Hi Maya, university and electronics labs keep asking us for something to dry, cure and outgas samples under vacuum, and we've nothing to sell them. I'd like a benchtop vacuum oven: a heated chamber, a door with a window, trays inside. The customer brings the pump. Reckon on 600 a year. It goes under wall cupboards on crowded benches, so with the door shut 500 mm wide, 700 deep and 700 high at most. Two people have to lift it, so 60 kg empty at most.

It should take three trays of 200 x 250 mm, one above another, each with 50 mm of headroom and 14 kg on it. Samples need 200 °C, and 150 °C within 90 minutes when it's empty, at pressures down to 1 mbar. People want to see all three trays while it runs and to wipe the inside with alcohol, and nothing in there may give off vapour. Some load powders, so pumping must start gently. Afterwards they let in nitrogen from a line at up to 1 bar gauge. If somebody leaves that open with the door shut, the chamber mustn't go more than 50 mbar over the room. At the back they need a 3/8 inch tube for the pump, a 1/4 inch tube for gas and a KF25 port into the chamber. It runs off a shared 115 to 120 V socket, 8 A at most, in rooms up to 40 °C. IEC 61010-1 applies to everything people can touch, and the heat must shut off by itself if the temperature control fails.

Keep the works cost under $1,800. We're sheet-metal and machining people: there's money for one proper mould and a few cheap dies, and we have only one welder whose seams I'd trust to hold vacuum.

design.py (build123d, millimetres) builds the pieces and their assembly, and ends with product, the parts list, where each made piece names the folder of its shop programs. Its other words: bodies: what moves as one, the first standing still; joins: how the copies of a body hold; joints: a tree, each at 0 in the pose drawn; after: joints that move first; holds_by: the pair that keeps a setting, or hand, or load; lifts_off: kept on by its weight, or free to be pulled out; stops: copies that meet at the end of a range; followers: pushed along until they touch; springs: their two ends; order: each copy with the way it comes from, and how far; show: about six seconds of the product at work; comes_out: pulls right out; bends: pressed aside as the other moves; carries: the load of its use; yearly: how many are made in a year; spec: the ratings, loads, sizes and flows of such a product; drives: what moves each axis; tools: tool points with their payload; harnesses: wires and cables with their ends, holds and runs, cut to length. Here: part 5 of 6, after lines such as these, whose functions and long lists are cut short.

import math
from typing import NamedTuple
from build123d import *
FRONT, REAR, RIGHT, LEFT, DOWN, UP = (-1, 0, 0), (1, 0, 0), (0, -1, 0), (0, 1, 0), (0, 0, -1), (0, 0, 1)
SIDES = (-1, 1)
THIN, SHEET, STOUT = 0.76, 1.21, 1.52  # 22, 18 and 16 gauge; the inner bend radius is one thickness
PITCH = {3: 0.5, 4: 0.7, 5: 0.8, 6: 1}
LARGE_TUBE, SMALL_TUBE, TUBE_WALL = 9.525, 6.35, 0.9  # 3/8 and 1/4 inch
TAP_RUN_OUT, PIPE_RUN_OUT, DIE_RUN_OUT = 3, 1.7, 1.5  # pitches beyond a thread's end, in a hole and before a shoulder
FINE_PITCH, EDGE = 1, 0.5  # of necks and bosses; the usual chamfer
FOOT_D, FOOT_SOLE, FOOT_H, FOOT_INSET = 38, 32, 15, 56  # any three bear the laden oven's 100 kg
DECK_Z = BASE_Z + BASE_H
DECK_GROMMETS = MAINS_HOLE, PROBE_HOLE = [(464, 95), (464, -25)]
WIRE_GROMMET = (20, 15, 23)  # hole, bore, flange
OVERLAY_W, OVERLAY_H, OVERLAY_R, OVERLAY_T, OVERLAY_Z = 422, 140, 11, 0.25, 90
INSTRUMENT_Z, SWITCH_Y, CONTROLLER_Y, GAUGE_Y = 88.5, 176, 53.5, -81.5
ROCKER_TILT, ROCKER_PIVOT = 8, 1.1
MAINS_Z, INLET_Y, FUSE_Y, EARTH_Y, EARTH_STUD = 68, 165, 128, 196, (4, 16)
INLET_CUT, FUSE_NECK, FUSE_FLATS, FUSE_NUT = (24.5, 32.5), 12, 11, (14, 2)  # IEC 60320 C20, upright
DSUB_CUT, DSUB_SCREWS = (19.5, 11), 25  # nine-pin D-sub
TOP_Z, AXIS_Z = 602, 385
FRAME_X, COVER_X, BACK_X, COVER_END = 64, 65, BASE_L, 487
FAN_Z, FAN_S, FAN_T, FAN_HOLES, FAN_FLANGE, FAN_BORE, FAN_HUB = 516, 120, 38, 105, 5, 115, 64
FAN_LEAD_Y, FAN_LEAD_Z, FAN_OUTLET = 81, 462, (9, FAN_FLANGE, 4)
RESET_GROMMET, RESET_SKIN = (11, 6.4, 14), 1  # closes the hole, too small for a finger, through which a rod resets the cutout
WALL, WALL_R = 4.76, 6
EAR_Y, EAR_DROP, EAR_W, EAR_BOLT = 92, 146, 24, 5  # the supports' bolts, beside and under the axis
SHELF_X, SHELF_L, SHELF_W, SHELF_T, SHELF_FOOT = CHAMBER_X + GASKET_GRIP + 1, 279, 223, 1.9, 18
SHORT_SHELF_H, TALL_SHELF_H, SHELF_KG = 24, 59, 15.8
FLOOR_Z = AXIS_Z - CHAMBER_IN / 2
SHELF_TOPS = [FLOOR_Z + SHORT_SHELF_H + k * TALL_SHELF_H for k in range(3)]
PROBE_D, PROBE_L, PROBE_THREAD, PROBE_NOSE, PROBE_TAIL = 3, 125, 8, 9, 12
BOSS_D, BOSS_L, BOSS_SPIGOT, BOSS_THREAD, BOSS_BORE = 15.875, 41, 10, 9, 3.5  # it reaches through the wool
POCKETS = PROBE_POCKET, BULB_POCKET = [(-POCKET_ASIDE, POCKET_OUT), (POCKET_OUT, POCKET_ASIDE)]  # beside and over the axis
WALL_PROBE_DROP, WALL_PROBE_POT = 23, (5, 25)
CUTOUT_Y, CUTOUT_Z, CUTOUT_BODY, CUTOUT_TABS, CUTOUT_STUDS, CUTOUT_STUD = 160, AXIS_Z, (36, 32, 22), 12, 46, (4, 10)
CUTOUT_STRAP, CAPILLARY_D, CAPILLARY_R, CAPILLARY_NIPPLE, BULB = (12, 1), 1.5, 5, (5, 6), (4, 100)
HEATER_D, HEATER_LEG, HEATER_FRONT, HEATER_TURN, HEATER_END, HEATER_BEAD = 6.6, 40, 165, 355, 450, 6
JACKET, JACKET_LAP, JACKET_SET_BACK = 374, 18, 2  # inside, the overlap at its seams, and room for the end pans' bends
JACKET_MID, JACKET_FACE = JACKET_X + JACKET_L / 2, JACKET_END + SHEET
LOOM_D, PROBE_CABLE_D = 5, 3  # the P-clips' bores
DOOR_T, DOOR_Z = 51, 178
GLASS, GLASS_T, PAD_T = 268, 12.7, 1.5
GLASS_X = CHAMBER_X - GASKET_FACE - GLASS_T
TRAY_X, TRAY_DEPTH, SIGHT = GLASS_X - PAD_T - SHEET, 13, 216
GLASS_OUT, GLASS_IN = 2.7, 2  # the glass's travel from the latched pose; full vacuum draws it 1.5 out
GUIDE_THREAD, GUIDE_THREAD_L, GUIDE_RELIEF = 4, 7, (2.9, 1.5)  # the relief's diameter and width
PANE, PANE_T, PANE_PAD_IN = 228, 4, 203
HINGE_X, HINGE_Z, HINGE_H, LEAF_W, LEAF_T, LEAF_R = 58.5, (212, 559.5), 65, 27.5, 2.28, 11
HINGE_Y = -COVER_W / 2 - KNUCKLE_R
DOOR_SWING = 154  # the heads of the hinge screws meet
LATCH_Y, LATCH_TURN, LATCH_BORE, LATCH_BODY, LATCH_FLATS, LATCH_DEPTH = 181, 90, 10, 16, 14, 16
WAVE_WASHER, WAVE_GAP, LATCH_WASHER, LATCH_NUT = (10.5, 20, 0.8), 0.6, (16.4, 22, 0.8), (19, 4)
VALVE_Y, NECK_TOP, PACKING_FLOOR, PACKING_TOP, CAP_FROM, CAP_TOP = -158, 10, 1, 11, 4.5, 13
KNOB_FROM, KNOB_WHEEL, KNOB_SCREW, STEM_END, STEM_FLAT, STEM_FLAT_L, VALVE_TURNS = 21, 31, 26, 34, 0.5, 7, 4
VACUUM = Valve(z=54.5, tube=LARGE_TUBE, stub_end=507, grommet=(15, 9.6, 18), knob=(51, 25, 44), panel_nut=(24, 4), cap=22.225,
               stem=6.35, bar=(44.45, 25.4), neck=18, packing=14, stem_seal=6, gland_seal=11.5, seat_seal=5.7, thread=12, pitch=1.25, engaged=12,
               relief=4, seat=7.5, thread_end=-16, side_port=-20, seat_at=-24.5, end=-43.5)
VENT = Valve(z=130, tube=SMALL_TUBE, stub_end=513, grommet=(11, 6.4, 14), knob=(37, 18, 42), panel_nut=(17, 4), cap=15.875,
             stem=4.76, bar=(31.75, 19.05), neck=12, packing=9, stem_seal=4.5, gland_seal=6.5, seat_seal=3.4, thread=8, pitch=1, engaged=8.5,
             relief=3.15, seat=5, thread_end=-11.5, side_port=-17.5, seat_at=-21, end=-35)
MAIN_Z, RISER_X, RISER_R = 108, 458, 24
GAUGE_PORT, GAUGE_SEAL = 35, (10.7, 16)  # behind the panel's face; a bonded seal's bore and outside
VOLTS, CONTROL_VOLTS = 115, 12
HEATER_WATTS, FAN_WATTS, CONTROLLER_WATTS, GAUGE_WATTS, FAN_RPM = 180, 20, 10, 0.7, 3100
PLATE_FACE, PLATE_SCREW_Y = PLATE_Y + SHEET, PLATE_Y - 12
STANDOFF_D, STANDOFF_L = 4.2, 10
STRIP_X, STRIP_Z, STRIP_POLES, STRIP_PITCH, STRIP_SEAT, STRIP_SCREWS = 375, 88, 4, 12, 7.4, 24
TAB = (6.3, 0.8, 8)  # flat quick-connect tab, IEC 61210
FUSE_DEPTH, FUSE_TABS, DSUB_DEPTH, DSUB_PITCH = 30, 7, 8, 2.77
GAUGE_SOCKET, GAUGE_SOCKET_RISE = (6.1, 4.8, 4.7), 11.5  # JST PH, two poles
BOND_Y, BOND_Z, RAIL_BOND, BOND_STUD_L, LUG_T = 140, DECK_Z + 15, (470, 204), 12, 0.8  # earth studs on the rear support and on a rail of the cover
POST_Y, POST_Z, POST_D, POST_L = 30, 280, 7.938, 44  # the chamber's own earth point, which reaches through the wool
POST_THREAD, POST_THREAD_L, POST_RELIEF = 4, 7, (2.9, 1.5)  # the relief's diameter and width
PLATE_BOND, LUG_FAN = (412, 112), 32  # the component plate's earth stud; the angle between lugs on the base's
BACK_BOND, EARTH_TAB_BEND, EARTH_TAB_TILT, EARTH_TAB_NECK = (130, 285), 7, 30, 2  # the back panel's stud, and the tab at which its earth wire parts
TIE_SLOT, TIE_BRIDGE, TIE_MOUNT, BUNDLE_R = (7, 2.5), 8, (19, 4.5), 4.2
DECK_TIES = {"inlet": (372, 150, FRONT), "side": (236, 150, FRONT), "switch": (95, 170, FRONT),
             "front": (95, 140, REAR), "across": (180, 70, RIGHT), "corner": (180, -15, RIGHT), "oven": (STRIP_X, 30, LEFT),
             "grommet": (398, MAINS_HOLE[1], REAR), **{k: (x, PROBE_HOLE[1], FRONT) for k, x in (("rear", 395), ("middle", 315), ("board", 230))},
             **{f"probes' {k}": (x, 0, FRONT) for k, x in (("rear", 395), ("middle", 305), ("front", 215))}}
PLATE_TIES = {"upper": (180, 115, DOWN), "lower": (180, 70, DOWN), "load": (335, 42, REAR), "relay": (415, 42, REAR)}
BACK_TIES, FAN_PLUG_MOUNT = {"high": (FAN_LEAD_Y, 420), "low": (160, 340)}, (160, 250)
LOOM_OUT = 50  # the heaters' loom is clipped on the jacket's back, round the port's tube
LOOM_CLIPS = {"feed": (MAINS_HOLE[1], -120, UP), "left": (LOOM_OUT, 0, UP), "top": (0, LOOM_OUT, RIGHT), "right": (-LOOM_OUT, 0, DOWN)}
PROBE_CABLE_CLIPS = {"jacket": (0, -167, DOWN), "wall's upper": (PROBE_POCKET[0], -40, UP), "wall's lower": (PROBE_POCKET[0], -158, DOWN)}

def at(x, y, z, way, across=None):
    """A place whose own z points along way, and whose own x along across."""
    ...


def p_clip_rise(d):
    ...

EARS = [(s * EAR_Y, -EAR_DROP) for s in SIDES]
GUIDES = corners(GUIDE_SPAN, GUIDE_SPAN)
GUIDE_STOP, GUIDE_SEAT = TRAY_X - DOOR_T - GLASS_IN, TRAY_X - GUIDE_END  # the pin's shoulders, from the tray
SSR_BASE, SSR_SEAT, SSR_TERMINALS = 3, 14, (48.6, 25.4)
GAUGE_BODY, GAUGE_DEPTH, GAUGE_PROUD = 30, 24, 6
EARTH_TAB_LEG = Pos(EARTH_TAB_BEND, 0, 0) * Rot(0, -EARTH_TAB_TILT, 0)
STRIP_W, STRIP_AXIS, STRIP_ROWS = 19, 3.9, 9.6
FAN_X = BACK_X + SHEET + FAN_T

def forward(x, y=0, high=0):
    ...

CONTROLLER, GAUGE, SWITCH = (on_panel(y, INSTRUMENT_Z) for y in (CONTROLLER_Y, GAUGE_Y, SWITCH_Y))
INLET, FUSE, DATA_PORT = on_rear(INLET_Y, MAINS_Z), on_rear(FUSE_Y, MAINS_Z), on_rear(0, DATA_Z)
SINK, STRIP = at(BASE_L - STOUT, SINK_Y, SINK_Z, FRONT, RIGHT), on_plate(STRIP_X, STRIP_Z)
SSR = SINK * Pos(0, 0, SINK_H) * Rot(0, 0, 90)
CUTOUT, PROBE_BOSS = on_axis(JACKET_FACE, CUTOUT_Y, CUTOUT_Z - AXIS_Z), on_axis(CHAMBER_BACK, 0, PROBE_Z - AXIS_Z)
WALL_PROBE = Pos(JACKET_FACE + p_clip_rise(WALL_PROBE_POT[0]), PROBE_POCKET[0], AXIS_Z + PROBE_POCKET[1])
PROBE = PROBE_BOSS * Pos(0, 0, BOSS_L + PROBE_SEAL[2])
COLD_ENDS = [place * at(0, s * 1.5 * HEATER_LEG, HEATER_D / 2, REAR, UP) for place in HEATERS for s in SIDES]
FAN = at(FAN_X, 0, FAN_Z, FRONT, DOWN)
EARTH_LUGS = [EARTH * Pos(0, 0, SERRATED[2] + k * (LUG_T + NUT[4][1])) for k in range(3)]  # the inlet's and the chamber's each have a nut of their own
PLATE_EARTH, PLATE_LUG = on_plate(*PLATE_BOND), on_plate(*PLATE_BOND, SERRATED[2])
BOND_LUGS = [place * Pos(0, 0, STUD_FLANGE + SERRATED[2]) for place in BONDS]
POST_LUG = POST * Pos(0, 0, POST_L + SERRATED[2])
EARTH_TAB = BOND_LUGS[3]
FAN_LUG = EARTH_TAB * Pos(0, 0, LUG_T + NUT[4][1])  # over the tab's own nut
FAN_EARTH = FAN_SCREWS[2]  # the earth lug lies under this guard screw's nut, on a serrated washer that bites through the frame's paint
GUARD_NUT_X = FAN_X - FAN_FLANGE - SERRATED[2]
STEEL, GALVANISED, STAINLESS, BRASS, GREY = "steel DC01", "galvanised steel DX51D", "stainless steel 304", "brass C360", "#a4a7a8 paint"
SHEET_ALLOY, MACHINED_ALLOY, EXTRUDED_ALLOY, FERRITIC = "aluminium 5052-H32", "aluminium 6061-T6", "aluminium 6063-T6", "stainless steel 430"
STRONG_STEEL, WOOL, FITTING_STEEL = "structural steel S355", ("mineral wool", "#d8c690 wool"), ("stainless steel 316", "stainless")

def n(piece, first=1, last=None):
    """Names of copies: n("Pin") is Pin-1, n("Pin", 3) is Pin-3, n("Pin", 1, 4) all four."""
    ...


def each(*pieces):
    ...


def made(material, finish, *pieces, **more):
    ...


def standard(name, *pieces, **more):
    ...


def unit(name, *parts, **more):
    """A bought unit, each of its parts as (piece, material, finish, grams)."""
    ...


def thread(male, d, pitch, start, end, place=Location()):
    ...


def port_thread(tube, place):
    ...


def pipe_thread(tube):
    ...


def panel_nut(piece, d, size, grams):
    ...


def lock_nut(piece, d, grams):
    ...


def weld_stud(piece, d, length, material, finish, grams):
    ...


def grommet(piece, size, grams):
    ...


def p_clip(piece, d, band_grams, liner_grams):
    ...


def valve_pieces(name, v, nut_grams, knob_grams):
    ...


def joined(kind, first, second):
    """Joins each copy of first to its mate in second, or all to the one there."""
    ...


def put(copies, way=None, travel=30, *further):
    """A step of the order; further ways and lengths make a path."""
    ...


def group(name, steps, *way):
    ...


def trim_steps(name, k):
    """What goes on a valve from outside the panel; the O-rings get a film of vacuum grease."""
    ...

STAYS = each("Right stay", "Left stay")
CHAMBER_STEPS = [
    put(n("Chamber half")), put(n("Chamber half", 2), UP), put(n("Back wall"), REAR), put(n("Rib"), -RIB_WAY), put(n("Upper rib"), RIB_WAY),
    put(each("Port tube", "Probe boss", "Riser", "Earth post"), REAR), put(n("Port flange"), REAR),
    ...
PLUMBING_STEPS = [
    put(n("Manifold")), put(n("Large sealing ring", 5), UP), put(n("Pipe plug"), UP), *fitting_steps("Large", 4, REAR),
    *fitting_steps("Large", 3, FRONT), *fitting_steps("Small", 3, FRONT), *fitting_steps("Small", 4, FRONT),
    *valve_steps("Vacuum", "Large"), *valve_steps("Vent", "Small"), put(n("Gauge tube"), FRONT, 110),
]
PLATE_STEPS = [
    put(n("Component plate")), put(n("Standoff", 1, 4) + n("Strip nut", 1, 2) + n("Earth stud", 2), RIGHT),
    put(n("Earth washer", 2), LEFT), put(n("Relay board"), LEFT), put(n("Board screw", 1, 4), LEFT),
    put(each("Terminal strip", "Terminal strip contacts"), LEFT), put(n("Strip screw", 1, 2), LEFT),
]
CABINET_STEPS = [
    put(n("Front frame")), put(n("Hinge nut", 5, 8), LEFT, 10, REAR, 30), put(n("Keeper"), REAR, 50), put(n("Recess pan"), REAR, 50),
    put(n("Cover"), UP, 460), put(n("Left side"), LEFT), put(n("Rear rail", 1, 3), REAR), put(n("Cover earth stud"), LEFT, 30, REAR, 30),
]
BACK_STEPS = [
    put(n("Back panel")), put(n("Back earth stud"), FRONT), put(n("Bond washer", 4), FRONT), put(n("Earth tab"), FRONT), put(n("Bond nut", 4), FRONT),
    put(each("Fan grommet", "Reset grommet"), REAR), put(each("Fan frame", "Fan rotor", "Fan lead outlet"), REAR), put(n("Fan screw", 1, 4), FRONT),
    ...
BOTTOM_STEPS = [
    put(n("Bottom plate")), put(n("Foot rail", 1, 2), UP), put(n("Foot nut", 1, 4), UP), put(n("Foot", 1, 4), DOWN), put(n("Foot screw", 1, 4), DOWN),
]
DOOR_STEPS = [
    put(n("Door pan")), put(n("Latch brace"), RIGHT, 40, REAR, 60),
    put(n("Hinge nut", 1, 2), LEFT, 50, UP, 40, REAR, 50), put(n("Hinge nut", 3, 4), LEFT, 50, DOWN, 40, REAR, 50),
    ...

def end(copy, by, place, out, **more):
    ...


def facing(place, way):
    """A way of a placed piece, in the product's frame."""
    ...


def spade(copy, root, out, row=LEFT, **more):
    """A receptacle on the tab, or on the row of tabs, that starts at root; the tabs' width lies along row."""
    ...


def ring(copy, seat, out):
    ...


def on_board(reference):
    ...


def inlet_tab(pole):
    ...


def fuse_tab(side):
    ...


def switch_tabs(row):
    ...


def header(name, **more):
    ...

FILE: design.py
def ssr_forks(way):
    seat = SSR * Pos(way[2] * SSR_TERMINALS[0] / 2, 0, SSR_SEAT + 1)
    return end("Solid state relay terminals-1", "fork M4", seat, way, row=FRONT,
               pins={str(k): (seat * Pos(0, s * SSR_TERMINALS[1] / 2)).position for k, s in enumerate(SIDES, 1)})


def strip_side(way):
    return end("Terminal strip contacts-1", "ferrule", STRIP * Pos(0, -way[2] * STRIP_W / 2, STRIP_AXIS), way, row=REAR, pitch=STRIP_PITCH)


def heater_flag(k):
    """On the middle of a heater's tab, its wires toward the chamber's axis; the odd tabs are live."""
    cold_end = COLD_ENDS[k - 1]
    return end(f"Heater tab-{k}", "flag 6.3", cold_end * Pos(0, 0, HEATER_BEAD + TAB[2] / 2), facing(cold_end, FRONT), row=REAR)


def cutout_tabs():
    root = CUTOUT * Pos(-CUTOUT_BODY[0] / 2, 0, CUTOUT_STRAP[1] + CUTOUT_BODY[2] / 2)
    return spade("Thermal cutout-1", root, RIGHT, REAR, pins={str(k): (root * Pos(-TAB[2] / 2, s * CUTOUT_TABS / 2)).position for k, s in enumerate(SIDES, 1)})


def fan_plug(out, row, mate, **more):
    """One of the pair that parts when the back panel comes off; the latches of both face away from the panel."""
    return end("Tie mount-3", "Mini-Fit 2", Pos(BACK_X - TIE_MOUNT[1] - 5, *FAN_PLUG_MOUNT), out, row=row, mates=mate, **more)


def deck_ties(*names):
    return {k: {"tie": "Base-1", "at": [x, y, DECK_Z - STOUT - BUNDLE_R], "along": way} for k, (x, y, way) in DECK_TIES.items() if k in names}


def plate_ties(*names):
    return {k: {"tie": "Component plate-1", "at": [x, PLATE_FACE + BUNDLE_R, z], "along": way} for k, (x, z, way) in PLATE_TIES.items() if k in names}


def back_ties():
    return {name: {"tie": f"Tie mount-{k}", "at": [BACK_X - TIE_MOUNT[1] - 2.5, *BACK_TIES[name]], "along": DOWN} for k, name in enumerate(BACK_TIES, 1)}


def clipped(piece, clips, d):
    """Each P-clip is closed round the bundle as it goes on its stud."""
    return {name: {"by": f"{piece} liner-{k}", "at": [JACKET_FACE + p_clip_rise(d), y, AXIS_Z + high], "along": along, "after": f"{piece}-{k}"}
            for k, (name, (y, high, along)) in enumerate(clips.items(), 1)}


def breakout(x, y, z, along):
    return {"at": [x, y, z], "along": along}


def daisy_chain(net, wire, *pins):
    """From heater to heater, in flags made for two wires; each link carries one heater less."""
    return [[net, a, b, wire, round((len(pins) - k) * HEATER_AMPS, 2)] for k, (a, b) in enumerate(zip(pins, pins[1:]), 1)]


def cable(kind, d, start, finish, amps, colours, skip=0):
    """Its cores join the pins in turn, after those skipped at its finish."""
    cores = [[net, str(pin), str(pin + skip), colours[net], amps] for pin, net in enumerate(colours, 1)]
    return {"kind": kind, "d": d, "from": start, "to": finish, "cores": cores}


LIVE, NEUTRAL, GROUND = "AWG14 black", "AWG14 white", "AWG14 green-yellow"
HOT_LIVE, HOT_NEUTRAL, HOT_GROUND = "AWG14 PTFE red", "AWG14 PTFE white", "AWG14 PTFE green-yellow"
COUPLE_CABLE = "2x0.22 screened PTFE thermocouple cable, type K"
FAN_CORES = [("FAN_L", "AWG18 PTFE black"), ("N", "AWG18 PTFE white")]
HEATER_AMPS, FAN_AMPS, CONTROLLER_AMPS = (round(watts / VOLTS, 2) for watts in (HEATER_WATTS, FAN_WATTS, CONTROLLER_WATTS))
MAINS_AMPS, COIL_AMPS, GAUGE_AMPS = 6.6, 0.04, round(GAUGE_WATTS / CONTROL_VOLTS, 2)
LOOM_CORNERS = {"a": (1, -1), "b": (1, 1), "c": (-1, 1), "d": (-1, -1)}

# Supply: 115 V, 6.6 A from the mains inlet, through the T16A fuse (live core) and the two-pole power switch to the relay board.
#     Inlet, switch, wires, relays, strip and cutout each carry the fuse's 16 A.
#   Heaters, 4 x 180 W in parallel, 6.3 A: limit relay on the board, solid-state relay, strip, thermal cutout, heaters, strip, neutral.
#     The cutout needs neither controller nor probes: it opens at 300 C on the left wall, with the gasket under 230 C,
#     and stays open until it is reset through the back panel.
#   Fan, 0.17 A: T1A control fuse and fan relay on the board, strip, inline plug at the back panel.
#   Controller, 0.09 A: behind the control fuse. It pulses the solid-state relay by the shelf's probe, and eases off to keep the roof's probe under 275 C;
#     over 285 C there, or over the user's limit, it drops the limit relay. It also feeds the fan relay's coil, and serves the data socket with RS485.
#   12 V, 0.15 A from the board's module: relay coils and gauge.
#   Earth: inlet to the base's stud. From there one wire each to the post on the chamber, which carries the heaters' sheaths, to the component plate,
#     and to the chamber's support; from that to the studs of cover and back panel, and on to the fan's frame.
HARNESSES = [
    {"name": "Fuse link", "after": "Fuse holder nut-1",
     "ends": {"inlet": inlet_tab("L"), "fuse": fuse_tab(1)},
     "runs": [["inlet", 60, "fuse"]],
     "wires": [["INLET_L", "inlet.1", "fuse.1", LIVE, MAINS_AMPS]]},
    {"name": "Earth link", "after": "Earth washer-1",
     "ends": {"inlet": inlet_tab("PE"), "stud": ring("Earth stud-1", EARTH_LUGS[0], DOWN)},
     "runs": [["inlet", 100, [435, 185, 55], [465, EARTH_Y, 38], "stud"]],
     "wires": [["PE", "inlet.1", "stud.1", GROUND]]},
    {"name": "Supply", "after": "Power switch-1",
     "ends": {"neutral": inlet_tab("N"), "fuse": fuse_tab(-1), "poles": switch_tabs(1)},
     "holds": deck_ties("inlet", "side", "switch"),
     "runs": [["fuse", 140, [412, 130, 68], "inlet", 138, "side", 144, "switch", 102, "poles"], ["neutral", 150, [415, 162, 65], "inlet"]],
     "wires": [["FUSED_L", "fuse.1", "poles.1", LIVE, MAINS_AMPS], ["INLET_N", "neutral.1", "poles.2", NEUTRAL, MAINS_AMPS]]},
    {"name": "Switched supply", "after": "Power switch-1",
     "ends": {"poles": switch_tabs(0), "mains": on_board("J1"), "control": on_board("J4"), "controller": header("supply")},
     "holds": {**deck_ties("front", "across", "corner"), **plate_ties("upper", "lower")},
     "runs": [["poles", 120, [55, 155, 92], "front", 125, "across", 86, "corner", 68, "upper", 46, "lower", 115, [220, PLATE_FACE + 10, 38], "mains"],
              ["lower", 72, "control"], ["controller", 130, "across"]],
     "wires": [["L", "poles.1", "mains.2", LIVE, MAINS_AMPS], ["N", "poles.2", "mains.1", NEUTRAL, MAINS_AMPS],
               ["CONTROL_L", "control.2", "controller.1", "AWG18 black", CONTROLLER_AMPS], ["N", "control.1", "controller.2", "AWG18 white", CONTROLLER_AMPS]]},
    {"name": "Load", "after": "Power switch-1",
     "ends": {"heaters": on_board("J2"), "fan": on_board("J3"), "strip": strip_side(DOWN), "ssr": ssr_forks(DOWN)},
     "holds": {**plate_ties("load", "relay"), "fork": breakout(STRIP_X - 20, PLATE_FACE + 6, PLATE_TIES["load"][1], REAR)},
     "runs": [["heaters", 80, "load", 20.5, "fork", 61, "relay", 126, [440, 5, 30], "ssr"], ["fan", 55, "load"], ["fork", 44, "strip"]],
     "wires": [["LIMITED", "heaters.1", "ssr.1", LIVE, 4 * HEATER_AMPS], ["HEAT", "ssr.2", "strip.4", "AWG14 red", 4 * HEATER_AMPS],
               ["N", "heaters.2", "strip.3", NEUTRAL, 4 * HEATER_AMPS],
               ["FAN_L", "fan.2", "strip.1", "AWG18 black", FAN_AMPS], ["N", "fan.1", "strip.2", "AWG18 white", FAN_AMPS]]},
    {"name": "Oven", "after": "Bond washer-1",
     "ends": {"strip": strip_side(UP), "stud": ring("Earth stud-1", EARTH_LUGS[2], UP),
              "chamber": ring("Chamber earth stud-1", BOND_LUGS[0], RIGHT), "bond": ring("Chamber earth stud-1", BOND_LUGS[0] * Pos(0, 0, LUG_T), LEFT),
              "back": spade("Earth tab-1", EARTH_TAB * EARTH_TAB_LEG * Pos(EARTH_TAB_NECK, 0, TAB[1] / 2), facing(EARTH_TAB * EARTH_TAB_LEG, REAR),
                            after="@back"),
              "fan": fan_plug(DOWN, RIGHT, "Fan lead.plug", after="@back"),
              "base": ring("Earth stud-1", EARTH_LUGS[2] * Pos(0, 0, LUG_T), Vector(UP).rotate(Axis.X, LUG_FAN)), "plate": ring("Earth stud-2", PLATE_LUG, UP),
              "cutout": cutout_tabs(), "sheaths": ring("Earth stud-1", EARTH_LUGS[1], Vector(UP).rotate(Axis.X, -LUG_FAN)),
              "post": ring("Earth post-1", POST_LUG, DOWN),
              **{tab: heater_flag(k) for k, tab in enumerate("L1 N1 L2 N2 L3 N3 L4 N4".split(), 1)}},
     "holds": {**deck_ties("oven", "grommet"), "under": breakout(*MAINS_HOLE, DECK_Z - 18, UP), "over": breakout(*MAINS_HOLE, DECK_Z + 22, UP),
               **clipped("Loom clip", LOOM_CLIPS, LOOM_D),
               **{k: breakout(JACKET_FACE + 9, u * LOOM_OUT, AXIS_Z + v * LOOM_OUT, (0, -v, u)) for k, (u, v) in LOOM_CORNERS.items()}},
     "runs": [["strip", 118, "oven", 80, "grommet", 80, "under"], ["stud", 140, "under"], {"via": ["under", 40.5, "over"], "cover": "white sleeve"},
              ["base", 135, "under"], ["oven", 123, "plate"], ["sheaths", 150, "under"], ["over", 120, "post"],
              ["over", 75, "chamber"], ["over", 100, "bond"], ["over", 110, "back"], ["over", 98, "fan"],
              ["over", 78, "feed", 88, "a", 51, "left", 52, "b", 52, "top", 52, "c", 52, "right", 52, "d"], ["a", 100, "cutout"],
              *[[corner, 76, tab] for corner, tabs in zip(LOOM_CORNERS, ("L3 N2", "L2 N1", "L1 N4", "N3")) for tab in tabs.split()],
              ["d", 84, [RISER_X + 14, GAUGE_Y + 8, AXIS_Z - 1.5 * HEATER_LEG], "L4"]],  # led behind the riser
     "wires": [["HEAT", "strip.4", "cutout.1", HOT_LIVE, 4 * HEATER_AMPS],
               *daisy_chain("HEATER_L", HOT_LIVE, "cutout.2", "L3.1", "L2.1", "L1.1", "L4.1"),
               *daisy_chain("N", HOT_NEUTRAL, "strip.3", "N2.1", "N1.1", "N4.1", "N3.1"),
               *[[net, f"strip.{k}", f"fan.{k}", wire, FAN_AMPS] for k, (net, wire) in enumerate(FAN_CORES, 1)],
               ["PE", "sheaths.1", "post.1", HOT_GROUND], ["PE", "stud.1", "chamber.1", HOT_GROUND],
               ["PE", "bond.1", "back.1", HOT_GROUND], ["PE", "base.1", "plate.1", HOT_GROUND]]},
    {"name": "Cover bond", "after": "Bond washer-3",
     "ends": {"chamber": ring("Chamber earth stud-2", BOND_LUGS[1], RIGHT), "cover": ring("Cover earth stud-1", BOND_LUGS[2], FRONT)},
     "runs": [["chamber", 105, "cover"]],
     "wires": [["PE", "chamber.1", "cover.1", HOT_GROUND]]},
    {"name": "Fan lead", "after": "Tie mount-1",
     "ends": {"fan": end("Fan lead outlet-1", "lead", FAN * Pos(0, -FAN_S / 2 - FAN_OUTLET[2], FAN_FLANGE / 2), LEFT, row=UP),
              "plug": fan_plug(UP, LEFT, "Oven.fan", fitted_in_place=True),
              "frame": ring("Guard screw-3", forward(GUARD_NUT_X, *FAN_EARTH), LEFT), "stud": ring("Back earth stud-1", FAN_LUG, UP)},
     "holds": {**back_ties(), "grommet": breakout(BACK_X + 12, FAN_LEAD_Y, FAN_LEAD_Z, FRONT)},
     "runs": [{"via": ["fan", 78, "grommet", 60, [BACK_X - 6, FAN_LEAD_Y, FAN_LEAD_Z], "high", 120, "low", 81, "plug"], "cover": "sleeve"},
              ["frame", 30, "grommet"], ["low", 62, "stud"]],
     "wires": [*[[net, f"fan.{k}", f"plug.{k}", wire, FAN_AMPS] for k, (net, wire) in enumerate(FAN_CORES, 1)],
               ["PE", "stud.1", "frame.1", "AWG18 PTFE green-yellow"]]},
    {"name": "Probes", "after": "Support screw-1",
     "ends": {"probe": end("Probe-1", "lead", PROBE * Pos(0, 0, PROBE_TAIL), REAR),
              "wall": end("Wall probe-1", "lead", WALL_PROBE * Pos(0, 0, -WALL_PROBE_DROP - WALL_PROBE_POT[1]), DOWN),
              "inputs": header("probe", fitted_in_place=True)},  # the leads are screwed into it once they are through the deck
     "holds": {**deck_ties("probes' rear", "probes' middle", "probes' front"), **clipped("Cable clip", PROBE_CABLE_CLIPS, PROBE_CABLE_D),
               "deck": breakout(*PROBE_HOLE, DECK_Z + 4, DOWN)},
     "runs": [["probe", 105, [477, 0, 270], "jacket", 58, "deck", 110, [448, PROBE_HOLE[1], 140], "probes' rear", 91, "probes' middle", 91,
               "probes' front", 145, "inputs"],
              # it bridges the heaters' loom at a right angle
              ["wall", 120, [JACKET_FACE + 15, PROBE_POCKET[0], AXIS_Z + LOOM_OUT], "wall's upper", 120, "wall's lower", 59, "deck"]],
     "cables": [cable(COUPLE_CABLE, PROBE_CABLE_D, "probe", "inputs", 0, {"SHELF_K+": "yellow", "SHELF_K-": "red"}),
                cable(COUPLE_CABLE, PROBE_CABLE_D, "wall", "inputs", 0, {"WALL_K+": "yellow", "WALL_K-": "red"}, skip=2)]},
    {"name": "Signals", "after": "Support screw-1",
     "ends": {"ssr": ssr_forks(UP), "socket": end("Data socket-1", "solder", DATA_PORT * Pos(0, 0, -DSUB_DEPTH), FRONT, row=LEFT, pitch=DSUB_PITCH),
              "gauge": end("Gauge-1", "JST PH 2", GAUGE * Pos(0, GAUGE_SOCKET_RISE, -GAUGE_DEPTH), REAR, row=LEFT),
              "data": header("data"), "outputs": header("outputs"), "coils": on_board("J5"), "feed": on_board("J6")},
     "holds": {**deck_ties("rear", "middle", "board"), "fork": breakout(165, 0, 115, FRONT),
               "tube": {"tie": "Gauge tube-1", "at": [82, GAUGE_Y, INSTRUMENT_Z + 5], "along": FRONT}},
     "runs": [["socket", 100, "rear", 81, "middle", 86, "board", 92, "fork"], {"via": ["ssr", 120, "rear"], "cover": "twisted"},
              ["coils", 65, "board"], ["feed", 50, "board"],
              ["fork", 95, "data"], ["fork", 90, "outputs"], {"via": ["fork", 130, "tube", 60, "gauge"], "cover": "twisted"}],
     "wires": [["SSR+", "outputs.1", "ssr.1", "AWG22 orange", 0.02], ["SSR-", "outputs.2", "ssr.2", "AWG22 grey", 0.02],
               ["+12V", "coils.3", "outputs.3", "AWG22 red", 2 * COIL_AMPS], ["LIMIT", "coils.2", "outputs.4", "AWG22 violet", COIL_AMPS],
               ["FAN", "coils.1", "outputs.5", "AWG22 blue", COIL_AMPS],
               ["+12V", "feed.1", "gauge.1", "AWG24 red", GAUGE_AMPS], ["GND", "feed.2", "gauge.2", "AWG24 black", GAUGE_AMPS]],
     "cables": [cable("3x0.22 screened twisted cable", 4, "socket", "data", 0.05, {"RS485_A": "white", "RS485_B": "brown", "RS485_GND": "green"})]},
]

SHELVES = ("bottom shelf", "middle shelf", "top shelf")

product = {
    "name": "Benchtop laboratory vacuum oven",
    "yearly": 600,
    "pieces": {
        **made(STEEL, GREY, "Base", "Bottom plate", "Cover", "Left side", "Front frame", "Recess pan", "Latch brace", "Rear rail", "Back panel", "Port plate",
               "Data port plate", "Door pan", "Door liner", "Glass box", "Window sleeve", "Spring plate", "Hinge leaf", "Foot rail"),
        **made(STRONG_STEEL, GREY, "Keeper"),
        **made("PET", "#3f4042 plastic", "Overlay"),
        **made("PET", "#c4c6c8 plastic", "Rating plate"),
        **made(GALVANISED, "zinc steel", "Component plate"),
        **made(FERRITIC, "stainless", "Heater clamp"),
        **made(STAINLESS, "stainless", "Chamber half", "Support", "Port tube", "Port flange", "Riser", "Main tube", "Gauge tube",
               "Upper rib", "Left stay", "Right stay", "Sensor pocket", "Seal retainer", "Glass tray", "Hinge pin", "Latch shaft", "Pawl"),
        **made(STAINLESS, "stainless", "Glass spring"),  # its wire is drawn to spring temper, which the grade's name does not say
        **made(STAINLESS, "stainless", "Back wall", "Rib", threads=[thread(False, EAR_BOLT, PITCH[EAR_BOLT], 0, WALL, Pos(ear)) for ear in EARS]),
        **made(STAINLESS, "stainless", "Probe boss", threads=[thread(False, PROBE_THREAD, FINE_PITCH, BOSS_L, BOSS_L - BOSS_THREAD)]),
        **made(STAINLESS, "stainless", "Guide pin", threads=[thread(True, GUIDE_THREAD, PITCH[GUIDE_THREAD], GUIDE_SEAT + GUIDE_THREAD_L, GUIDE_SEAT)]),
        **made(STAINLESS, "stainless", "Earth post", threads=[thread(True, POST_THREAD, PITCH[POST_THREAD], POST_L + POST_THREAD_L, POST_L)]),
        **made(STAINLESS, "stainless", "Probe clip", flexible=True),
        **made(SHEET_ALLOY, "aluminium", "Short shelf", "Tall shelf", "Jacket floor", "Jacket hood", "Jacket front", "Jacket back"),
        **made(MACHINED_ALLOY, "aluminium", "Manifold"),
        **made(MACHINED_ALLOY, "black anodised aluminium", "Latch housing",
               threads=[thread(True, LATCH_BODY, FINE_PITCH, LATCH_DEPTH, DIE_RUN_OUT * FINE_PITCH)]),
        **made(EXTRUDED_ALLOY, "aluminium", "Heat sink"),
        **made("silicone", "black rubber", "Gasket", "Pane pad"),
        **made("silicone", "#cfd2cf rubber", "Glass pad", "Edge pad"),
        **made("FR4", "green plastic", "Relay board"),
        **valve_pieces("Vacuum", VACUUM, 8.7, 38),
        **valve_pieces("Vent", VENT, 4.6, 18),

        **standard("TAPPING 3.5x9.5", "Bottom screw", "Cover screw", "Back screw", "Liner screw", "Data plate screw"),
        **standard("TAPPING 3.5x6.5", "Port plate screw"),
        **standard("ISO7045 M3x6", "Board screw"),
        **standard("ISO7045 M3x12", "Strip screw"),
        **standard("ISO7045 M4x8", "Manifold screw", "Sink screw", "Plate screw", "Floor screw"),
        **standard("ISO7045 M4x10", "Relay screw"),
        **standard("ISO7045 M4x12", "Fan screw", "Guard screw"),
        **standard("ISO7045 M5x10", "Support screw"),
        **standard("ISO7045 M6x12", "Foot screw"),
        **standard("ISO4017 M6x12", "Hinge screw"),
        **standard("ISO4026 M4x6", "Knob screw"),
        **standard("ISO4032 M4", "Fan nut", "Guard nut", "Earth nut", "Bond nut"),
        **standard("ISO4032 M5", "Liner nut", "Clip nut", finish="stainless"),
        **standard("ISO7089 M4", "Stop washer"),
        **standard("ISO7089 M5", "Liner washer", "Clip washer"),
        **standard("STUD M4x16", "Earth stud"),
        **standard("STUD M4x10", "Cutout stud"),
        **standard("STUD M5x10", "Clip stud"),
        **standard("CLINCH M3", "Strip nut"),
        **standard("CLINCH M4", "Plate nut", "Floor nut"),
        **standard("CLINCH M5", "Support nut", "Stay nut"),
        **standard("CLINCH M6", "Hinge nut", "Foot nut"),
        **standard(f"STANDOFF M3x{STANDOFF_L}", "Standoff"),
        **standard("RIVET 3x2.5", "Clip rivet", material="aluminium", finish="aluminium"),
        **unit("blind rivet 3.2 x 6, dome, aluminium, grip 1.5 to 3.5",
               *[(p, "aluminium AlMg3.5", "aluminium", 0.3) for p in ("Jacket rivet", "Jacket back rivet")], set=True),
        **unit("hexagon flange bolt DIN 6921 M5 x 12, stainless", ("Support bolt", "stainless steel", "stainless", 4.5),
               threads=[thread(True, EAR_BOLT, PITCH[EAR_BOLT], 0, -12)]),  # tightened to 3 N m, on anti-seize
        **weld_stud("Clamp stud", 5, 16, STAINLESS, "stainless", 2.2),
        **weld_stud("Chamber earth stud", 4, BOND_STUD_L, STAINLESS, "stainless", 1.2),
        **weld_stud("Cover earth stud", 4, BOND_STUD_L, "mild steel S235", "copper plated steel", 1.2),
        **weld_stud("Back earth stud", 4, BOND_STUD_L, "mild steel S235", "copper plated steel", 1.2),
        **weld_stud("Liner stud", 5, 10, "mild steel S235", "copper plated steel", 1.4),
        **panel_nut("Latch nut", LATCH_BODY, LATCH_NUT, 2.4),
        **panel_nut("Fuse holder nut", FUSE_NECK, FUSE_NUT, 1),
        **lock_nut("Cutout nut", 4, 0.8),
        **lock_nut("Guide lock nut", 4, 0.8),
        **lock_nut("Post nut", 4, 0.8),

        **lock_nut("Clamp nut", 5, 1.3),  # drawn down only until the plate springs
        **unit("slotted spring pin ISO 8752 3 x 16, heavy duty, 6.32 kN", ("Stop pin", "spring steel", "oiled spring steel", 0.5), flexible=True),
        **unit("slotted spring pin ISO 8752 3 x 20, heavy duty, 6.32 kN", ("Handle pin", "spring steel", "oiled spring steel", 0.7), flexible=True),
        **unit("wave spring washer 10.5 x 20, strip 0.25, free height 1.6, 35 N/mm",
               ("Wave washer", "stainless spring steel", "stainless", 0.5), flexible=True),
        **unit("serrated lock washer 16.4 x 22 x 0.8", ("Latch washer", "steel", "zinc steel", 0.9)),
        **unit("serrated lock washer DIN 6798, 4.3 x 8 x 0.5",  # their teeth cut through the paint, and so earth what they hold
               *[(f"{p} washer", "steel", "zinc steel", 0.15) for p in ("Earth", "Guard", "Fan", "Bottom", "Port plate", "Sink")]),
        **unit("quick-connect earth tab 6.3 x 0.8, eye M4, angled", ("Earth tab", "brass", "tinned brass", 0.8)),
        **unit("serrated lock washer DIN 6798, 4.3 x 8 x 0.5, stainless", *[(f"{p} washer", "stainless steel", "stainless", 0.15) for p in ("Bond", "Post")]),
        **unit("conical locking washer DIN 6796, 5.3 x 11 x 1.2, stainless", ("Support washer", "stainless steel", "stainless", 0.7)),
        **unit("shim ring DIN 988, 4 x 8 x 1, stainless", ("Liner spacer", "stainless steel", "stainless", 0.3)),
        **unit("conical locking washer 6.6 x 14.5 x 1.2", ("Hinge washer", "steel", "zinc steel", 1.2)),
        **unit("bronze thrust washer 5.2 x 9.5 x 0.5", ("Thrust washer", "phosphor bronze", "bronze", 0.2)),
        **unit("spacer sleeve 5.2 x 7 x 6, bronze", ("Slide bush", "phosphor bronze", "bronze", 0.9)),
        **unit(f"rubber foot {FOOT_D} x {FOOT_H} with a steel bush for M6, 36 kg", ("Foot", "rubber", "black rubber", 19)),
        **grommet("Deck grommet", WIRE_GROMMET, 1.5),
        **grommet("Fan grommet", VENT.grommet, 0.7),
        **unit(f"silicone blind grommet for a hole of {RESET_GROMMET[0]}", ("Reset grommet", "silicone", "black rubber", 0.7)),
        **p_clip("Loom clip", LOOM_D, 4.2, 0.6),
        **p_clip("Cable clip", PROBE_CABLE_D, 3.9, 0.5),
        **unit("self-adhesive cable tie mount 19 x 19, heat-stabilised, 105 C", ("Tie mount", "pa66", "white plastic", 0.8)),

        **unit(f"tempered glass {GLASS} x {GLASS} x {GLASS_T}, edges ground", ("Door glass", "glass", "clear", 2280)),
        # its coated face looks at the chamber
        **unit(f"tempered oven-door glass {PANE} x {PANE} x {PANE_T}, pyrolytic low-e on one face, edges ground", ("Outer pane", "glass", "clear", 520)),
        **unit("silicone bulb seal 13 wide, 14 high, tail 1.2 thick, joined to a frame", ("Door seal", "silicone", "#1f2022 rubber", 110)),
        **unit("mineral wool blanket 25 thick, 96 kg/m3, 650 C, cut 266 x 535", ("Inner blanket", *WOOL, 345)),
        **unit("mineral wool blanket 25 thick, 96 kg/m3, 650 C, cut 282 x 612", ("Outer blanket", *WOOL, 415)),
        **unit("mineral wool blanket 25 thick, 96 kg/m3, 650 C, cut to a collar", ("Front blanket", *WOOL, 140)),
        **unit(f"mineral wool blanket 20 thick, 96 kg/m3, 650 C, cut {JACKET} x {JACKET}", ("Rear blanket", *WOOL, 230)),
        **unit("mineral wool pipe section 22 x 15, 96 kg/m3, 650 C, half shell cut 40 long", ("Port lagging", *WOOL, 3.4)),
        **unit("stainless banding 10 x 0.3", ("Band", STAINLESS, "stainless", 35), flexible=True),
        **unit("KF25 centering ring with FKM O-ring 28 x 5",
               ("Centering ring", STAINLESS, "stainless", 7.6), ("Centering seal", "rubber FKM", "black rubber", 3.8)),
        **unit("KF blank flange KF25, stainless", ("Port blank", STAINLESS, "stainless", 42)),
        **unit("hinged clamp for KF25 flanges, with swing bolt and wing nut", ("Port clamp half", "aluminium", "aluminium", 24),
               ("Port clamp link", "zinc steel", "zinc steel", 2.4), ("Port clamp bolt", "zinc steel", "zinc steel", 12)),
        **unit("two-ferrule compression fitting, 316, 3/8 tube to G1/4 male", ("Large fitting", *FITTING_STEEL, 40), threads=pipe_thread(LARGE_TUBE)),
        **unit("two-ferrule compression fitting, 316, 1/4 tube to G1/8 male", ("Small fitting", *FITTING_STEEL, 26), threads=pipe_thread(SMALL_TUBE)),
        **unit("flat sealing ring DIN 7603 13 x 18 x 1.5, copper, for G1/4", ("Large sealing ring", "copper", "copper", 1.5)),
        **unit("flat sealing ring DIN 7603 10 x 14 x 1.5, copper, for G1/8", ("Small sealing ring", "copper", "copper", 1)),
        **unit("bonded sealing ring 10.7 x 16 x 1.5, stainless with an FKM lip, for G1/8", ("Gauge sealing ring", "stainless steel", "stainless", 1)),
        **unit("two-ferrule compression union, 316, 3/8 tube", ("Union", *FITTING_STEEL, 60)),
        **unit("hexagon screw plug G1/4, DIN 910", ("Pipe plug", "brass", "brass", 16), threads=pipe_thread(LARGE_TUBE)),
        **unit("T-handle 78, phenolic, steel insert, bore 10", ("Handle", "bakelite", "#232222 plastic", 32)),

        **unit("tubular heating element 115 V 180 W, sheath 6.6, four legs, 6.3 tabs", ("Heater", "stainless steel", "blackened steel", 188),
               ("Heater bead", "steatite ceramic", "white ceramic", 0.5), ("Heater tab", "nickel plated steel", "nickel", 0.3)),
        **unit(f"temperature probe K, 3 x {PROBE_L}, M8x1, cable", ("Probe", "stainless steel", "stainless", 18),
               threads=[thread(True, PROBE_THREAD, FINE_PITCH, 0, -PROBE_NOSE)]),
        **unit("flat sealing ring DIN 7603 8 x 11.5 x 1, copper, for M8", ("Probe seal", "copper", "copper", 0.5)),
        **unit("mineral-insulated temperature probe K, 3 x 210, bendable, pot 5 x 25, cable", ("Wall probe", "stainless steel", "stainless", 13)),
        **unit("capillary safety thermostat, 300 C, opens when hot or if its tube breaks, manual reset, 16 A 250 V",
               ("Thermal cutout", "steatite ceramic", "white ceramic", 45), ("Cutout strap", "zinc steel", "zinc steel", 5),
               ("Cutout capillary", "stainless steel", "stainless", 9)),
        **unit(f"axial fan with shaded-pole motor, 120 x 120 x 38, 115 V 20 W, {FAN_RPM} rpm, 185 m3/h",
               ("Fan frame", "die-cast aluminium", "black paint", 341), ("Fan rotor", "steel hub with pa6 blades", "dark grey plastic", 209),
               ("Fan lead outlet", "pbt", "black plastic", 0.2)),
        **unit("wire finger guard for a 120 fan", ("Fan guard", "steel", "chrome", 30)),
        **unit("PID temperature controller with two inputs, cascade and limit channel, 1/8 DIN, 100-240 V 10 W, 12 V output for SSR, RS485",
               ("Controller", "abs", "#3a3a3c plastic", 260), ("Controller face", "pc", "#101014 plastic", 4),
               ("Controller terminals", "pa66", "green plastic", 7)),
        **unit("ratchet mounting clip for a 1/8 DIN instrument", ("Controller clamp", "abs", "grey plastic", 11)),
        **unit("digital vacuum gauge 0 to -101 kPa, 12-24 V 0.7 W, G1/8, with panel bezel", ("Gauge port", "brass, nickel plated", "nickel", 15),
               threads=[port_thread(SMALL_TUBE, at(0, 0, -GAUGE_PORT, DOWN))]),
        **unit("digital vacuum gauge 0 to -101 kPa, 12-24 V 0.7 W, G1/8, with panel bezel", ("Gauge", "pbt", "#d5d5d0 plastic", 30),
               ("Gauge display", "acrylic", "#6e3a38 plastic", 0.4), ("Gauge bezel", "pa6", "black plastic", 9)),
        **unit("lit rocker switch 31 x 25, cut-out 28.5 x 22, 2-pole, 16 A, 125 V, green",
               ("Power switch", "pa66", "black plastic", 11.2), ("Power rocker", "pc", "#1f9a63 plastic", 3.8)),
        **unit("mains inlet IEC 60320 C20, 16 A 250 V (UL 20 A), snap-in, 6.3 tabs", ("Mains inlet", "pa6", "black plastic", 16)),
        **unit("panel fuse holder with fuse 5 x 20, T16A 250 V", ("Fuse holder", "pa6", "black plastic", 9), threads=[thread(True, FUSE_NECK, 1, 0, -10)]),
        **unit("D-sub socket, 9 pins, solder cups", ("Data socket", "zinc steel", "nickel", 7),
               threads=[thread(False, 3, PITCH[3], 0, -5, Pos(s * DSUB_SCREWS / 2, 0)) for s in SIDES]),
        **unit("D-sub jack screw M3", ("Jack screw", "brass", "nickel", 1), threads=[thread(True, 3, PITCH[3], 0, -6)]),
        **unit("solid state relay for a panel, 25 A 280 V AC, control 3 to 32 V DC", ("Solid state relay base", "aluminium", "aluminium", 20.5),
               ("Solid state relay", "white plastic, potted", "white plastic", 75), ("Solid state relay terminals", "brass, nickel plated", "nickel", 7.6)),
        **unit("screw terminal strip, 4 poles at 12, 4 mm2, 32 A",
               ("Terminal strip", "pa6", "white plastic", 7), ("Terminal strip contacts", "brass", "brass", 9.4)),
    },
    "bodies": {
        "frame": [],
        "door": each("Door pan", "Door liner", "Glass box", "Door seal", "Seal retainer", "Outer pane", "Spring plate", "Latch housing", "Latch washer",
                     "Latch nut", "Latch brace", "Wave washer")
        + n("Liner screw", 1, 8) + n("Liner spacer", 1, 8) + [copy for p in ("Pane pad", "Window sleeve", "Hinge leaf") for copy in n(p, 1, 2)]
        + [copy for p in ("Liner stud", "Liner washer", "Liner nut", "Glass spring", "Hinge washer", "Hinge screw", "Hinge nut") for copy in n(p, 1, 4)],
        "glass": each("Glass tray", "Glass pad", "Door glass")
        + [copy for p in ("Edge pad", "Guide pin", "Stop washer", "Guide lock nut") for copy in n(p, 1, 4)],
        "latch": each("Latch shaft", "Pawl", "Stop pin", "Handle", "Handle pin"),
        "vacuum stem": each("Vacuum valve stem", "Vacuum seat seal", "Vacuum knob", "Knob screw"),
        "vent stem": each("Vent valve stem", "Vent seat seal", "Vent knob") + n("Knob screw", 2),
        "rocker": n("Power rocker"),
        "fan rotor": n("Fan rotor"),
        "top shelf": n("Tall shelf", 2),
        "middle shelf": n("Tall shelf"),
        "bottom shelf": each("Short shelf", "Probe clip") + n("Clip rivet", 1, 2),
    },
    "joins": [
        # TIG: the chamber's seams are vacuum-tight and run inside; from rim to rib they are welded right through and dressed flush on both faces.
        # Rib and pockets are stitched outside, the earth post is welded all round, and the rib's mitres through from both faces
        *joined("weld", n("Chamber half"), n("Chamber half", 2)),
        *joined("weld", n("Chamber half", 1, 2) + each("Port tube", "Probe boss", "Riser", "Earth post"), n("Back wall")),
        *joined("weld", n("Chamber half", 1, 2), n("Rib")),
        *joined("weld", n("Chamber half", 1, 2) + n("Rib"), n("Upper rib")),
        *joined("weld", n("Sensor pocket", 1, 2), n("Chamber half", 2)),
        *joined("weld", each("Port flange", "Pawl", "Glass box", "Left side"), each("Port tube", "Latch shaft", "Door liner", "Cover")),
        *joined("weld", each("Recess pan", "Keeper"), n("Front frame")),
        *joined("weld", n("Window sleeve", 1, 2), n("Spring plate")),
        *joined("weld", n("Guide pin", 1, 4), n("Glass tray")),
        # spot welds
        *joined("weld", n("Foot rail", 1, 2), n("Bottom plate")),
        *joined("weld", STAYS, n("Support")),
        *joined("weld", n("Latch brace"), n("Door pan")),
        *joined("weld", n("Front frame") + n("Rear rail", 1, 2), n("Cover")),
        *joined("weld", n("Front frame") + n("Rear rail", 3), n("Left side")),
        # stud welds
        *joined("weld", n("Clamp stud", 1, 16), [f"Chamber half-{k}" for k in (2, 2, 2, 2, 2, 1, 2, 1, 1, 1, 1, 1, 1, 2, 1, 2)]),
        *joined("weld", n("Liner stud", 1, 4), n("Door liner")),
        *joined("weld", n("Chamber earth stud", 1, 2), n("Support", 2)),
        *joined("weld", each("Cover earth stud", "Back earth stud"), each("Rear rail", "Back panel")),
        # self-clinching: the sheet flows into an undercut that is not drawn
        *joined("press", n("Earth stud", 1, 2), each("Base", "Component plate")),
        *joined("press", n("Stay nut", 1, 4), 2 * n("Right stay") + 2 * n("Left stay")),
        *joined("press", n("Foot nut", 1, 4), n("Foot rail", 1, 2)),
        *joined("press", n("Support nut", 1, 4), 2 * n("Support", 1) + 2 * n("Support", 2)),
        *joined("press", n("Floor nut", 1, 4), 2 * n("Support", 1) + 2 * n("Support", 2)),
        *joined("press", n("Clip stud", 1, 8) + n("Cutout stud", 1, 2), n("Jacket back")),
        *joined("press", n("Hinge nut", 1, 8), 4 * n("Door pan") + 4 * n("Front frame")),
        *joined("press", n("Plate nut", 1, 3), n("Base")),
        *joined("press", n("Standoff", 1, 4) + n("Strip nut", 1, 2), n("Component plate")),
        # press fits and spring pins
        *joined("press", n("Hinge pin", 1, 2), n("Hinge leaf", 3, 4)),
        *joined("press", each("Stop pin", "Handle pin"), n("Latch shaft")),
        # each nut swages two hardened ferrules into its tube, which seal and hold it against pull and twist; they are drawn as one with the body
        *joined("crimp", n("Large fitting", 1, 4), each("Vacuum stub", "Vacuum branch", "Vacuum branch", "Main tube")),
        *joined("crimp", n("Small fitting", 1, 5), each("Vent stub", "Vent branch", "Vent branch", "Gauge tube", "Gauge tube")),
        *joined("crimp", each("Main tube", "Riser"), n("Union")),
        # self-adhesive
        *joined("glue", each("Overlay", "Rating plate"), n("Base")),
        *joined("glue", n("Tie mount", 1, 3), n("Back panel")),
        # high-temperature silicone adhesive
        *joined("glue", n("Glass pad") + n("Edge pad", 1, 4), n("Glass tray")),
        *joined("glue", n("Glass pad") + n("Pane pad"), each("Door glass", "Door pan")),
        *joined("glue", n("Pane pad", 1, 2), n("Outer pane")),
        # bonded or potted by their makers
        *joined("glue", each("Gauge display", "Solid state relay"), each("Gauge", "Solid state relay base")),
        # the bands are closed by buckles that are not drawn
        *joined("tie", 2 * n("Band", 1) + 2 * n("Band", 2), n("Outer blanket", 1, 2)),
        # clips, clamps and the gasket's legs
        *joined("snap", each("Power switch", "Gauge bezel", "Mains inlet"), n("Base")),
        *joined("clamp", n("Controller clamp") + n("Port clamp half", 1, 2), each("Controller", "Port flange", "Port blank")),
        *joined("clamp", n("Gasket") * 2, n("Chamber half", 1, 2)),
    ],
    "joints": [
        {"name": "door", "type": "hinge", "on": "frame", "moves": "door", "at": [HINGE_X, HINGE_Y, HINGE_Z[0]], "axis": UP, "range": [0, DOOR_SWING],
         "after": {"latch": LATCH_TURN}, "lifts_off": True},
        {"name": "latch", "type": "hinge", "on": "door", "moves": "latch", "at": [0, LATCH_Y, AXIS_Z], "axis": REAR, "range": [0, LATCH_TURN],
         "holds_by": each("Wave washer", "Handle")},
        # the springs push the glass out when the door is open; 20 mbar of overpressure lifts it off the gasket, as a relief valve
        # it floats with the door shut too, though its whole range is free only with the door open
        {"name": "glass", "type": "slide", "on": "door", "moves": "glass", "at": [GLASS_X, 0, AXIS_Z], "axis": REAR, "range": [-GLASS_IN, GLASS_OUT],
         "after": {"latch": LATCH_TURN, "door": 120}},
        *[{"name": f"{name} valve", "type": "screw", "on": "frame", "moves": f"{name} stem", "at": [0, VALVE_Y, v.z], "axis": FRONT, "pitch": v.pitch,
           "range": [0, 360 * VALVE_TURNS]} for name, v in (("vacuum", VACUUM), ("vent", VENT))],
        {"name": "power", "type": "hinge", "on": "frame", "moves": "rocker", "at": [-OVERLAY_T - ROCKER_PIVOT, SWITCH_Y, INSTRUMENT_Z], "axis": LEFT,
         "range": [0, 2 * ROCKER_TILT], "holds_by": each("Power switch", "Power rocker")},
        {"name": "fan", "type": "hinge", "on": "frame", "moves": "fan rotor", "at": [FAN_X, 0, FAN_Z], "axis": FRONT},
        # the shelves come out from the top down; the bottom one rides up the gasket's taper
        *[{"name": name, "type": "slide", "on": "frame", "moves": name, "at": [SHELF_X, 0, z], "axis": FRONT, "range": [0, SHELF_L],
           "after": {"latch": LATCH_TURN, "door": 120, **{upper: SHELF_L for upper in SHELVES[k + 1:]}}, "comes_out": True, "lifts_off": True}
          for k, (name, z) in enumerate(zip(SHELVES, [FLOOR_Z, *SHELF_TOPS]))],
    ],
    "stops": [
        {"joint": "door", "at": 0, "between": each("Door seal", "Front frame")},  # a soft stop, against which the pawl holds the door
        {"joint": "door", "at": DOOR_SWING, "between": n("Hinge screw", 1) + n("Hinge screw", 5)},
        *[{"joint": "latch", "at": turn, "between": each("Stop pin", "Latch housing")} for turn in (0, LATCH_TURN)],
        {"joint": "glass", "at": -GLASS_IN, "between": each("Guide pin", "Spring plate")},
        {"joint": "glass", "at": GLASS_OUT, "between": each("Stop washer", "Spring plate")},
        *[{"joint": f"{name.lower()} valve", "at": turn, "between": each(f"{name} valve stem", f"{name} {piece}")}
          for name in ("Vacuum", "Vent") for turn, piece in ((0, "valve body"), (360 * VALVE_TURNS, "gland"))],
    ],
    "followers": [{"joint": "glass", "between": each("Door glass", "Gasket"), "toward": 1}],
    "bends": [each("Probe clip", "Probe")],
    "springs": [{"copy": copy, "from": ["door", [DOOR_T, u, AXIS_Z + v]], "to": ["glass", [TRAY_X, u, AXIS_Z + v]]}
                for copy, (u, v) in zip(n("Glass spring", 1, 4), GUIDES)],
    "drives": [{"joint": "fan", "by": each("Fan frame", "Fan rotor"), "rated": 0.015, "peak": 0.02, "speed": FAN_RPM * 6, "brake": False}],
    "tools": [{"on": copy, "at": [SHELF_X + SHELF_L / 2, 0, z], "payload_kg": SHELF_KG}
              for copy, z in zip(n("Short shelf") + n("Tall shelf", 1, 2), SHELF_TOPS)],
    "carries": [{"on": [copy], "newtons": round(SHELF_KG * 9.81)} for copy in n("Short shelf") + n("Tall shelf", 1, 2)],
    "order": [
        put(n("Base")), put(n("Earth stud"), REAR), put(n("Plate nut", 1, 3), UP), put(n("Overlay"), FRONT), put(n("Rating plate"), REAR),
        put(n("Deck grommet", 1, 2), UP),
        *group("plumbing", PLUMBING_STEPS, REAR, 35, DOWN, 160),
        put(n("Main tube"), REAR, 18, RIGHT, 30, FRONT, 30, DOWN, 160), put(n("Union"), UP, 40),
        *group("gauge", [put(each("Gauge", "Gauge port", "Gauge display", "Gauge bezel")), put(n("Gauge sealing ring"), REAR),
                         put(n("Small fitting", 5), REAR)], FRONT, 80),
        *trim_steps("Vent", 2), *trim_steps("Vacuum", 1),
        *group("component plate", PLATE_STEPS, DOWN, 5, LEFT, 24, DOWN, 160), put(n("Plate screw", 1, 3), DOWN, 160),
        put(n("Manifold screw", 1, 2), LEFT, 30, DOWN, 140),
        *group("power stage", [put(n("Heat sink")), put(each("Solid state relay base", "Solid state relay", "Solid state relay terminals"), FRONT),
                               put(n("Relay screw", 1, 2), FRONT, 40)], FRONT, 25, DOWN, 100),
        put(n("Sink washer", 1, 2), REAR), put(n("Sink screw", 1, 2), REAR),
        put(each("Mains inlet", "Fuse holder"), REAR, 70), put(n("Fuse holder nut"), FRONT, 45, DOWN, 80),
        put(n("Earth washer"), FRONT, 30, RIGHT, 10, DOWN, 80), put(n("Earth nut"), FRONT, 30, RIGHT, 10, DOWN, 80),
        *group("data port", [put(n("Data port plate")), put(n("Data socket"), FRONT), put(n("Jack screw", 1, 2), REAR)], REAR, 40),
        put(n("Data plate screw", 1, 2), REAR),
        put(each("Controller", "Controller face", "Controller terminals"), FRONT, 140), put(n("Controller clamp"), REAR, 95, DOWN, 110),
        put(each("Power switch", "Power rocker"), FRONT, 80),
        *group("chamber", CHAMBER_STEPS, UP, 70), put(n("Support screw", 1, 8), DOWN, 170), put(n("Bond washer", 1, 2) + n("Post washer"), REAR, 90),
        put(each("Bond nut", "Post nut"), REAR, 90), *[put(n("Earth nut", k), FRONT, 30, RIGHT, 10, DOWN, 80) for k in (2, 3)],
        put(n("Earth nut", 4), LEFT, 30, DOWN, 120),
        *[put(n("Loom clip", k) + n("Loom clip liner", k), REAR, 100) for k in range(1, 5)],
        *[put(n("Cable clip", k) + n("Cable clip liner", k), REAR, 100) for k in range(1, 4)],
        put(n("Clip washer", 1, 8), REAR, 100), put(n("Clip nut", 1, 8), REAR, 100),
        *group("cabinet", CABINET_STEPS, FRONT, 5, UP, 450), put(n("Cover screw", 1, 3), RIGHT), put(n("Cover screw", 4, 6), LEFT),
        put(n("Bond washer", 3), LEFT, 30, REAR, 50), put(n("Bond nut", 2), REAR, 90), put(n("Bond nut", 3), LEFT, 30, REAR, 50),
        *group("back", BACK_STEPS, REAR, 70), put(n("Back screw", 1, 12), REAR, 70), put(n("Port plate"), REAR, 5, UP, 13, RIGHT, 120, REAR, 70),
        put(n("Port plate", 2), REAR, 5, DOWN, 40, REAR, 70), put(n("Port plate washer", 1, 8), REAR, 70), put(n("Port plate screw", 1, 8), REAR, 70),
        *group("bottom", BOTTOM_STEPS, DOWN, 30), put(n("Bottom washer", 1, 8), DOWN), put(n("Bottom screw", 1, 8), DOWN),
        put(n("Gasket"), FRONT, 150),
        *group("short shelf", [put(n("Short shelf")), put(n("Probe clip"), DOWN), put(n("Clip rivet", 1, 2), UP)], FRONT, 440),
        put(n("Tall shelf", 1), FRONT, 440), put(n("Tall shelf", 2), FRONT, 440),
        # the door is bedded evenly on the gasket, its pawl in the keeper, before the hinges are screwed on
        *group("door", DOOR_STEPS, LEFT, 5.5, FRONT, 150),
        *[step for k in (1, 2) for step in group(f"hinge {k}", [
            put(n("Hinge leaf", k + 2)), *[put(n(piece, k), UP, 70) for piece in ("Hinge pin", "Thrust washer", "Hinge leaf")]], RIGHT)],
        put(n("Hinge washer", 1, 8), RIGHT), put(n("Hinge screw", 1, 8), RIGHT),
        put(each("Centering ring", "Centering seal"), REAR), put(n("Port blank"), REAR),
        put(n("Port clamp half"), RIGHT, 40), put(n("Port clamp half", 2), LEFT, 40),
        put(n("Port clamp link"), DOWN), put(n("Port clamp bolt"), UP, 15, REAR, 30),
    ],
    "harnesses": HARNESSES,
    "show": [
        {"move": {"latch": LATCH_TURN}, "seconds": 0.4}, {"move": {"door": 138}, "seconds": 1.1},
        {"move": {"top shelf": 130}, "seconds": 0.5}, {"move": {"top shelf": 0}, "seconds": 0.5},
        {"move": {"door": 0}, "seconds": 1.1}, {"move": {"latch": 0}, "seconds": 0.4},
        {"move": {"vacuum valve": 1080}, "seconds": 0.8}, {"move": {"power": 2 * ROCKER_TILT}, "seconds": 0.2},
        {"move": {"fan": 1440, "vacuum valve": 0}, "seconds": 1, "steady": True},
        {"move": {"fan": 2520, "vent valve": 1080}, "seconds": 0.8, "steady": True},
    ],
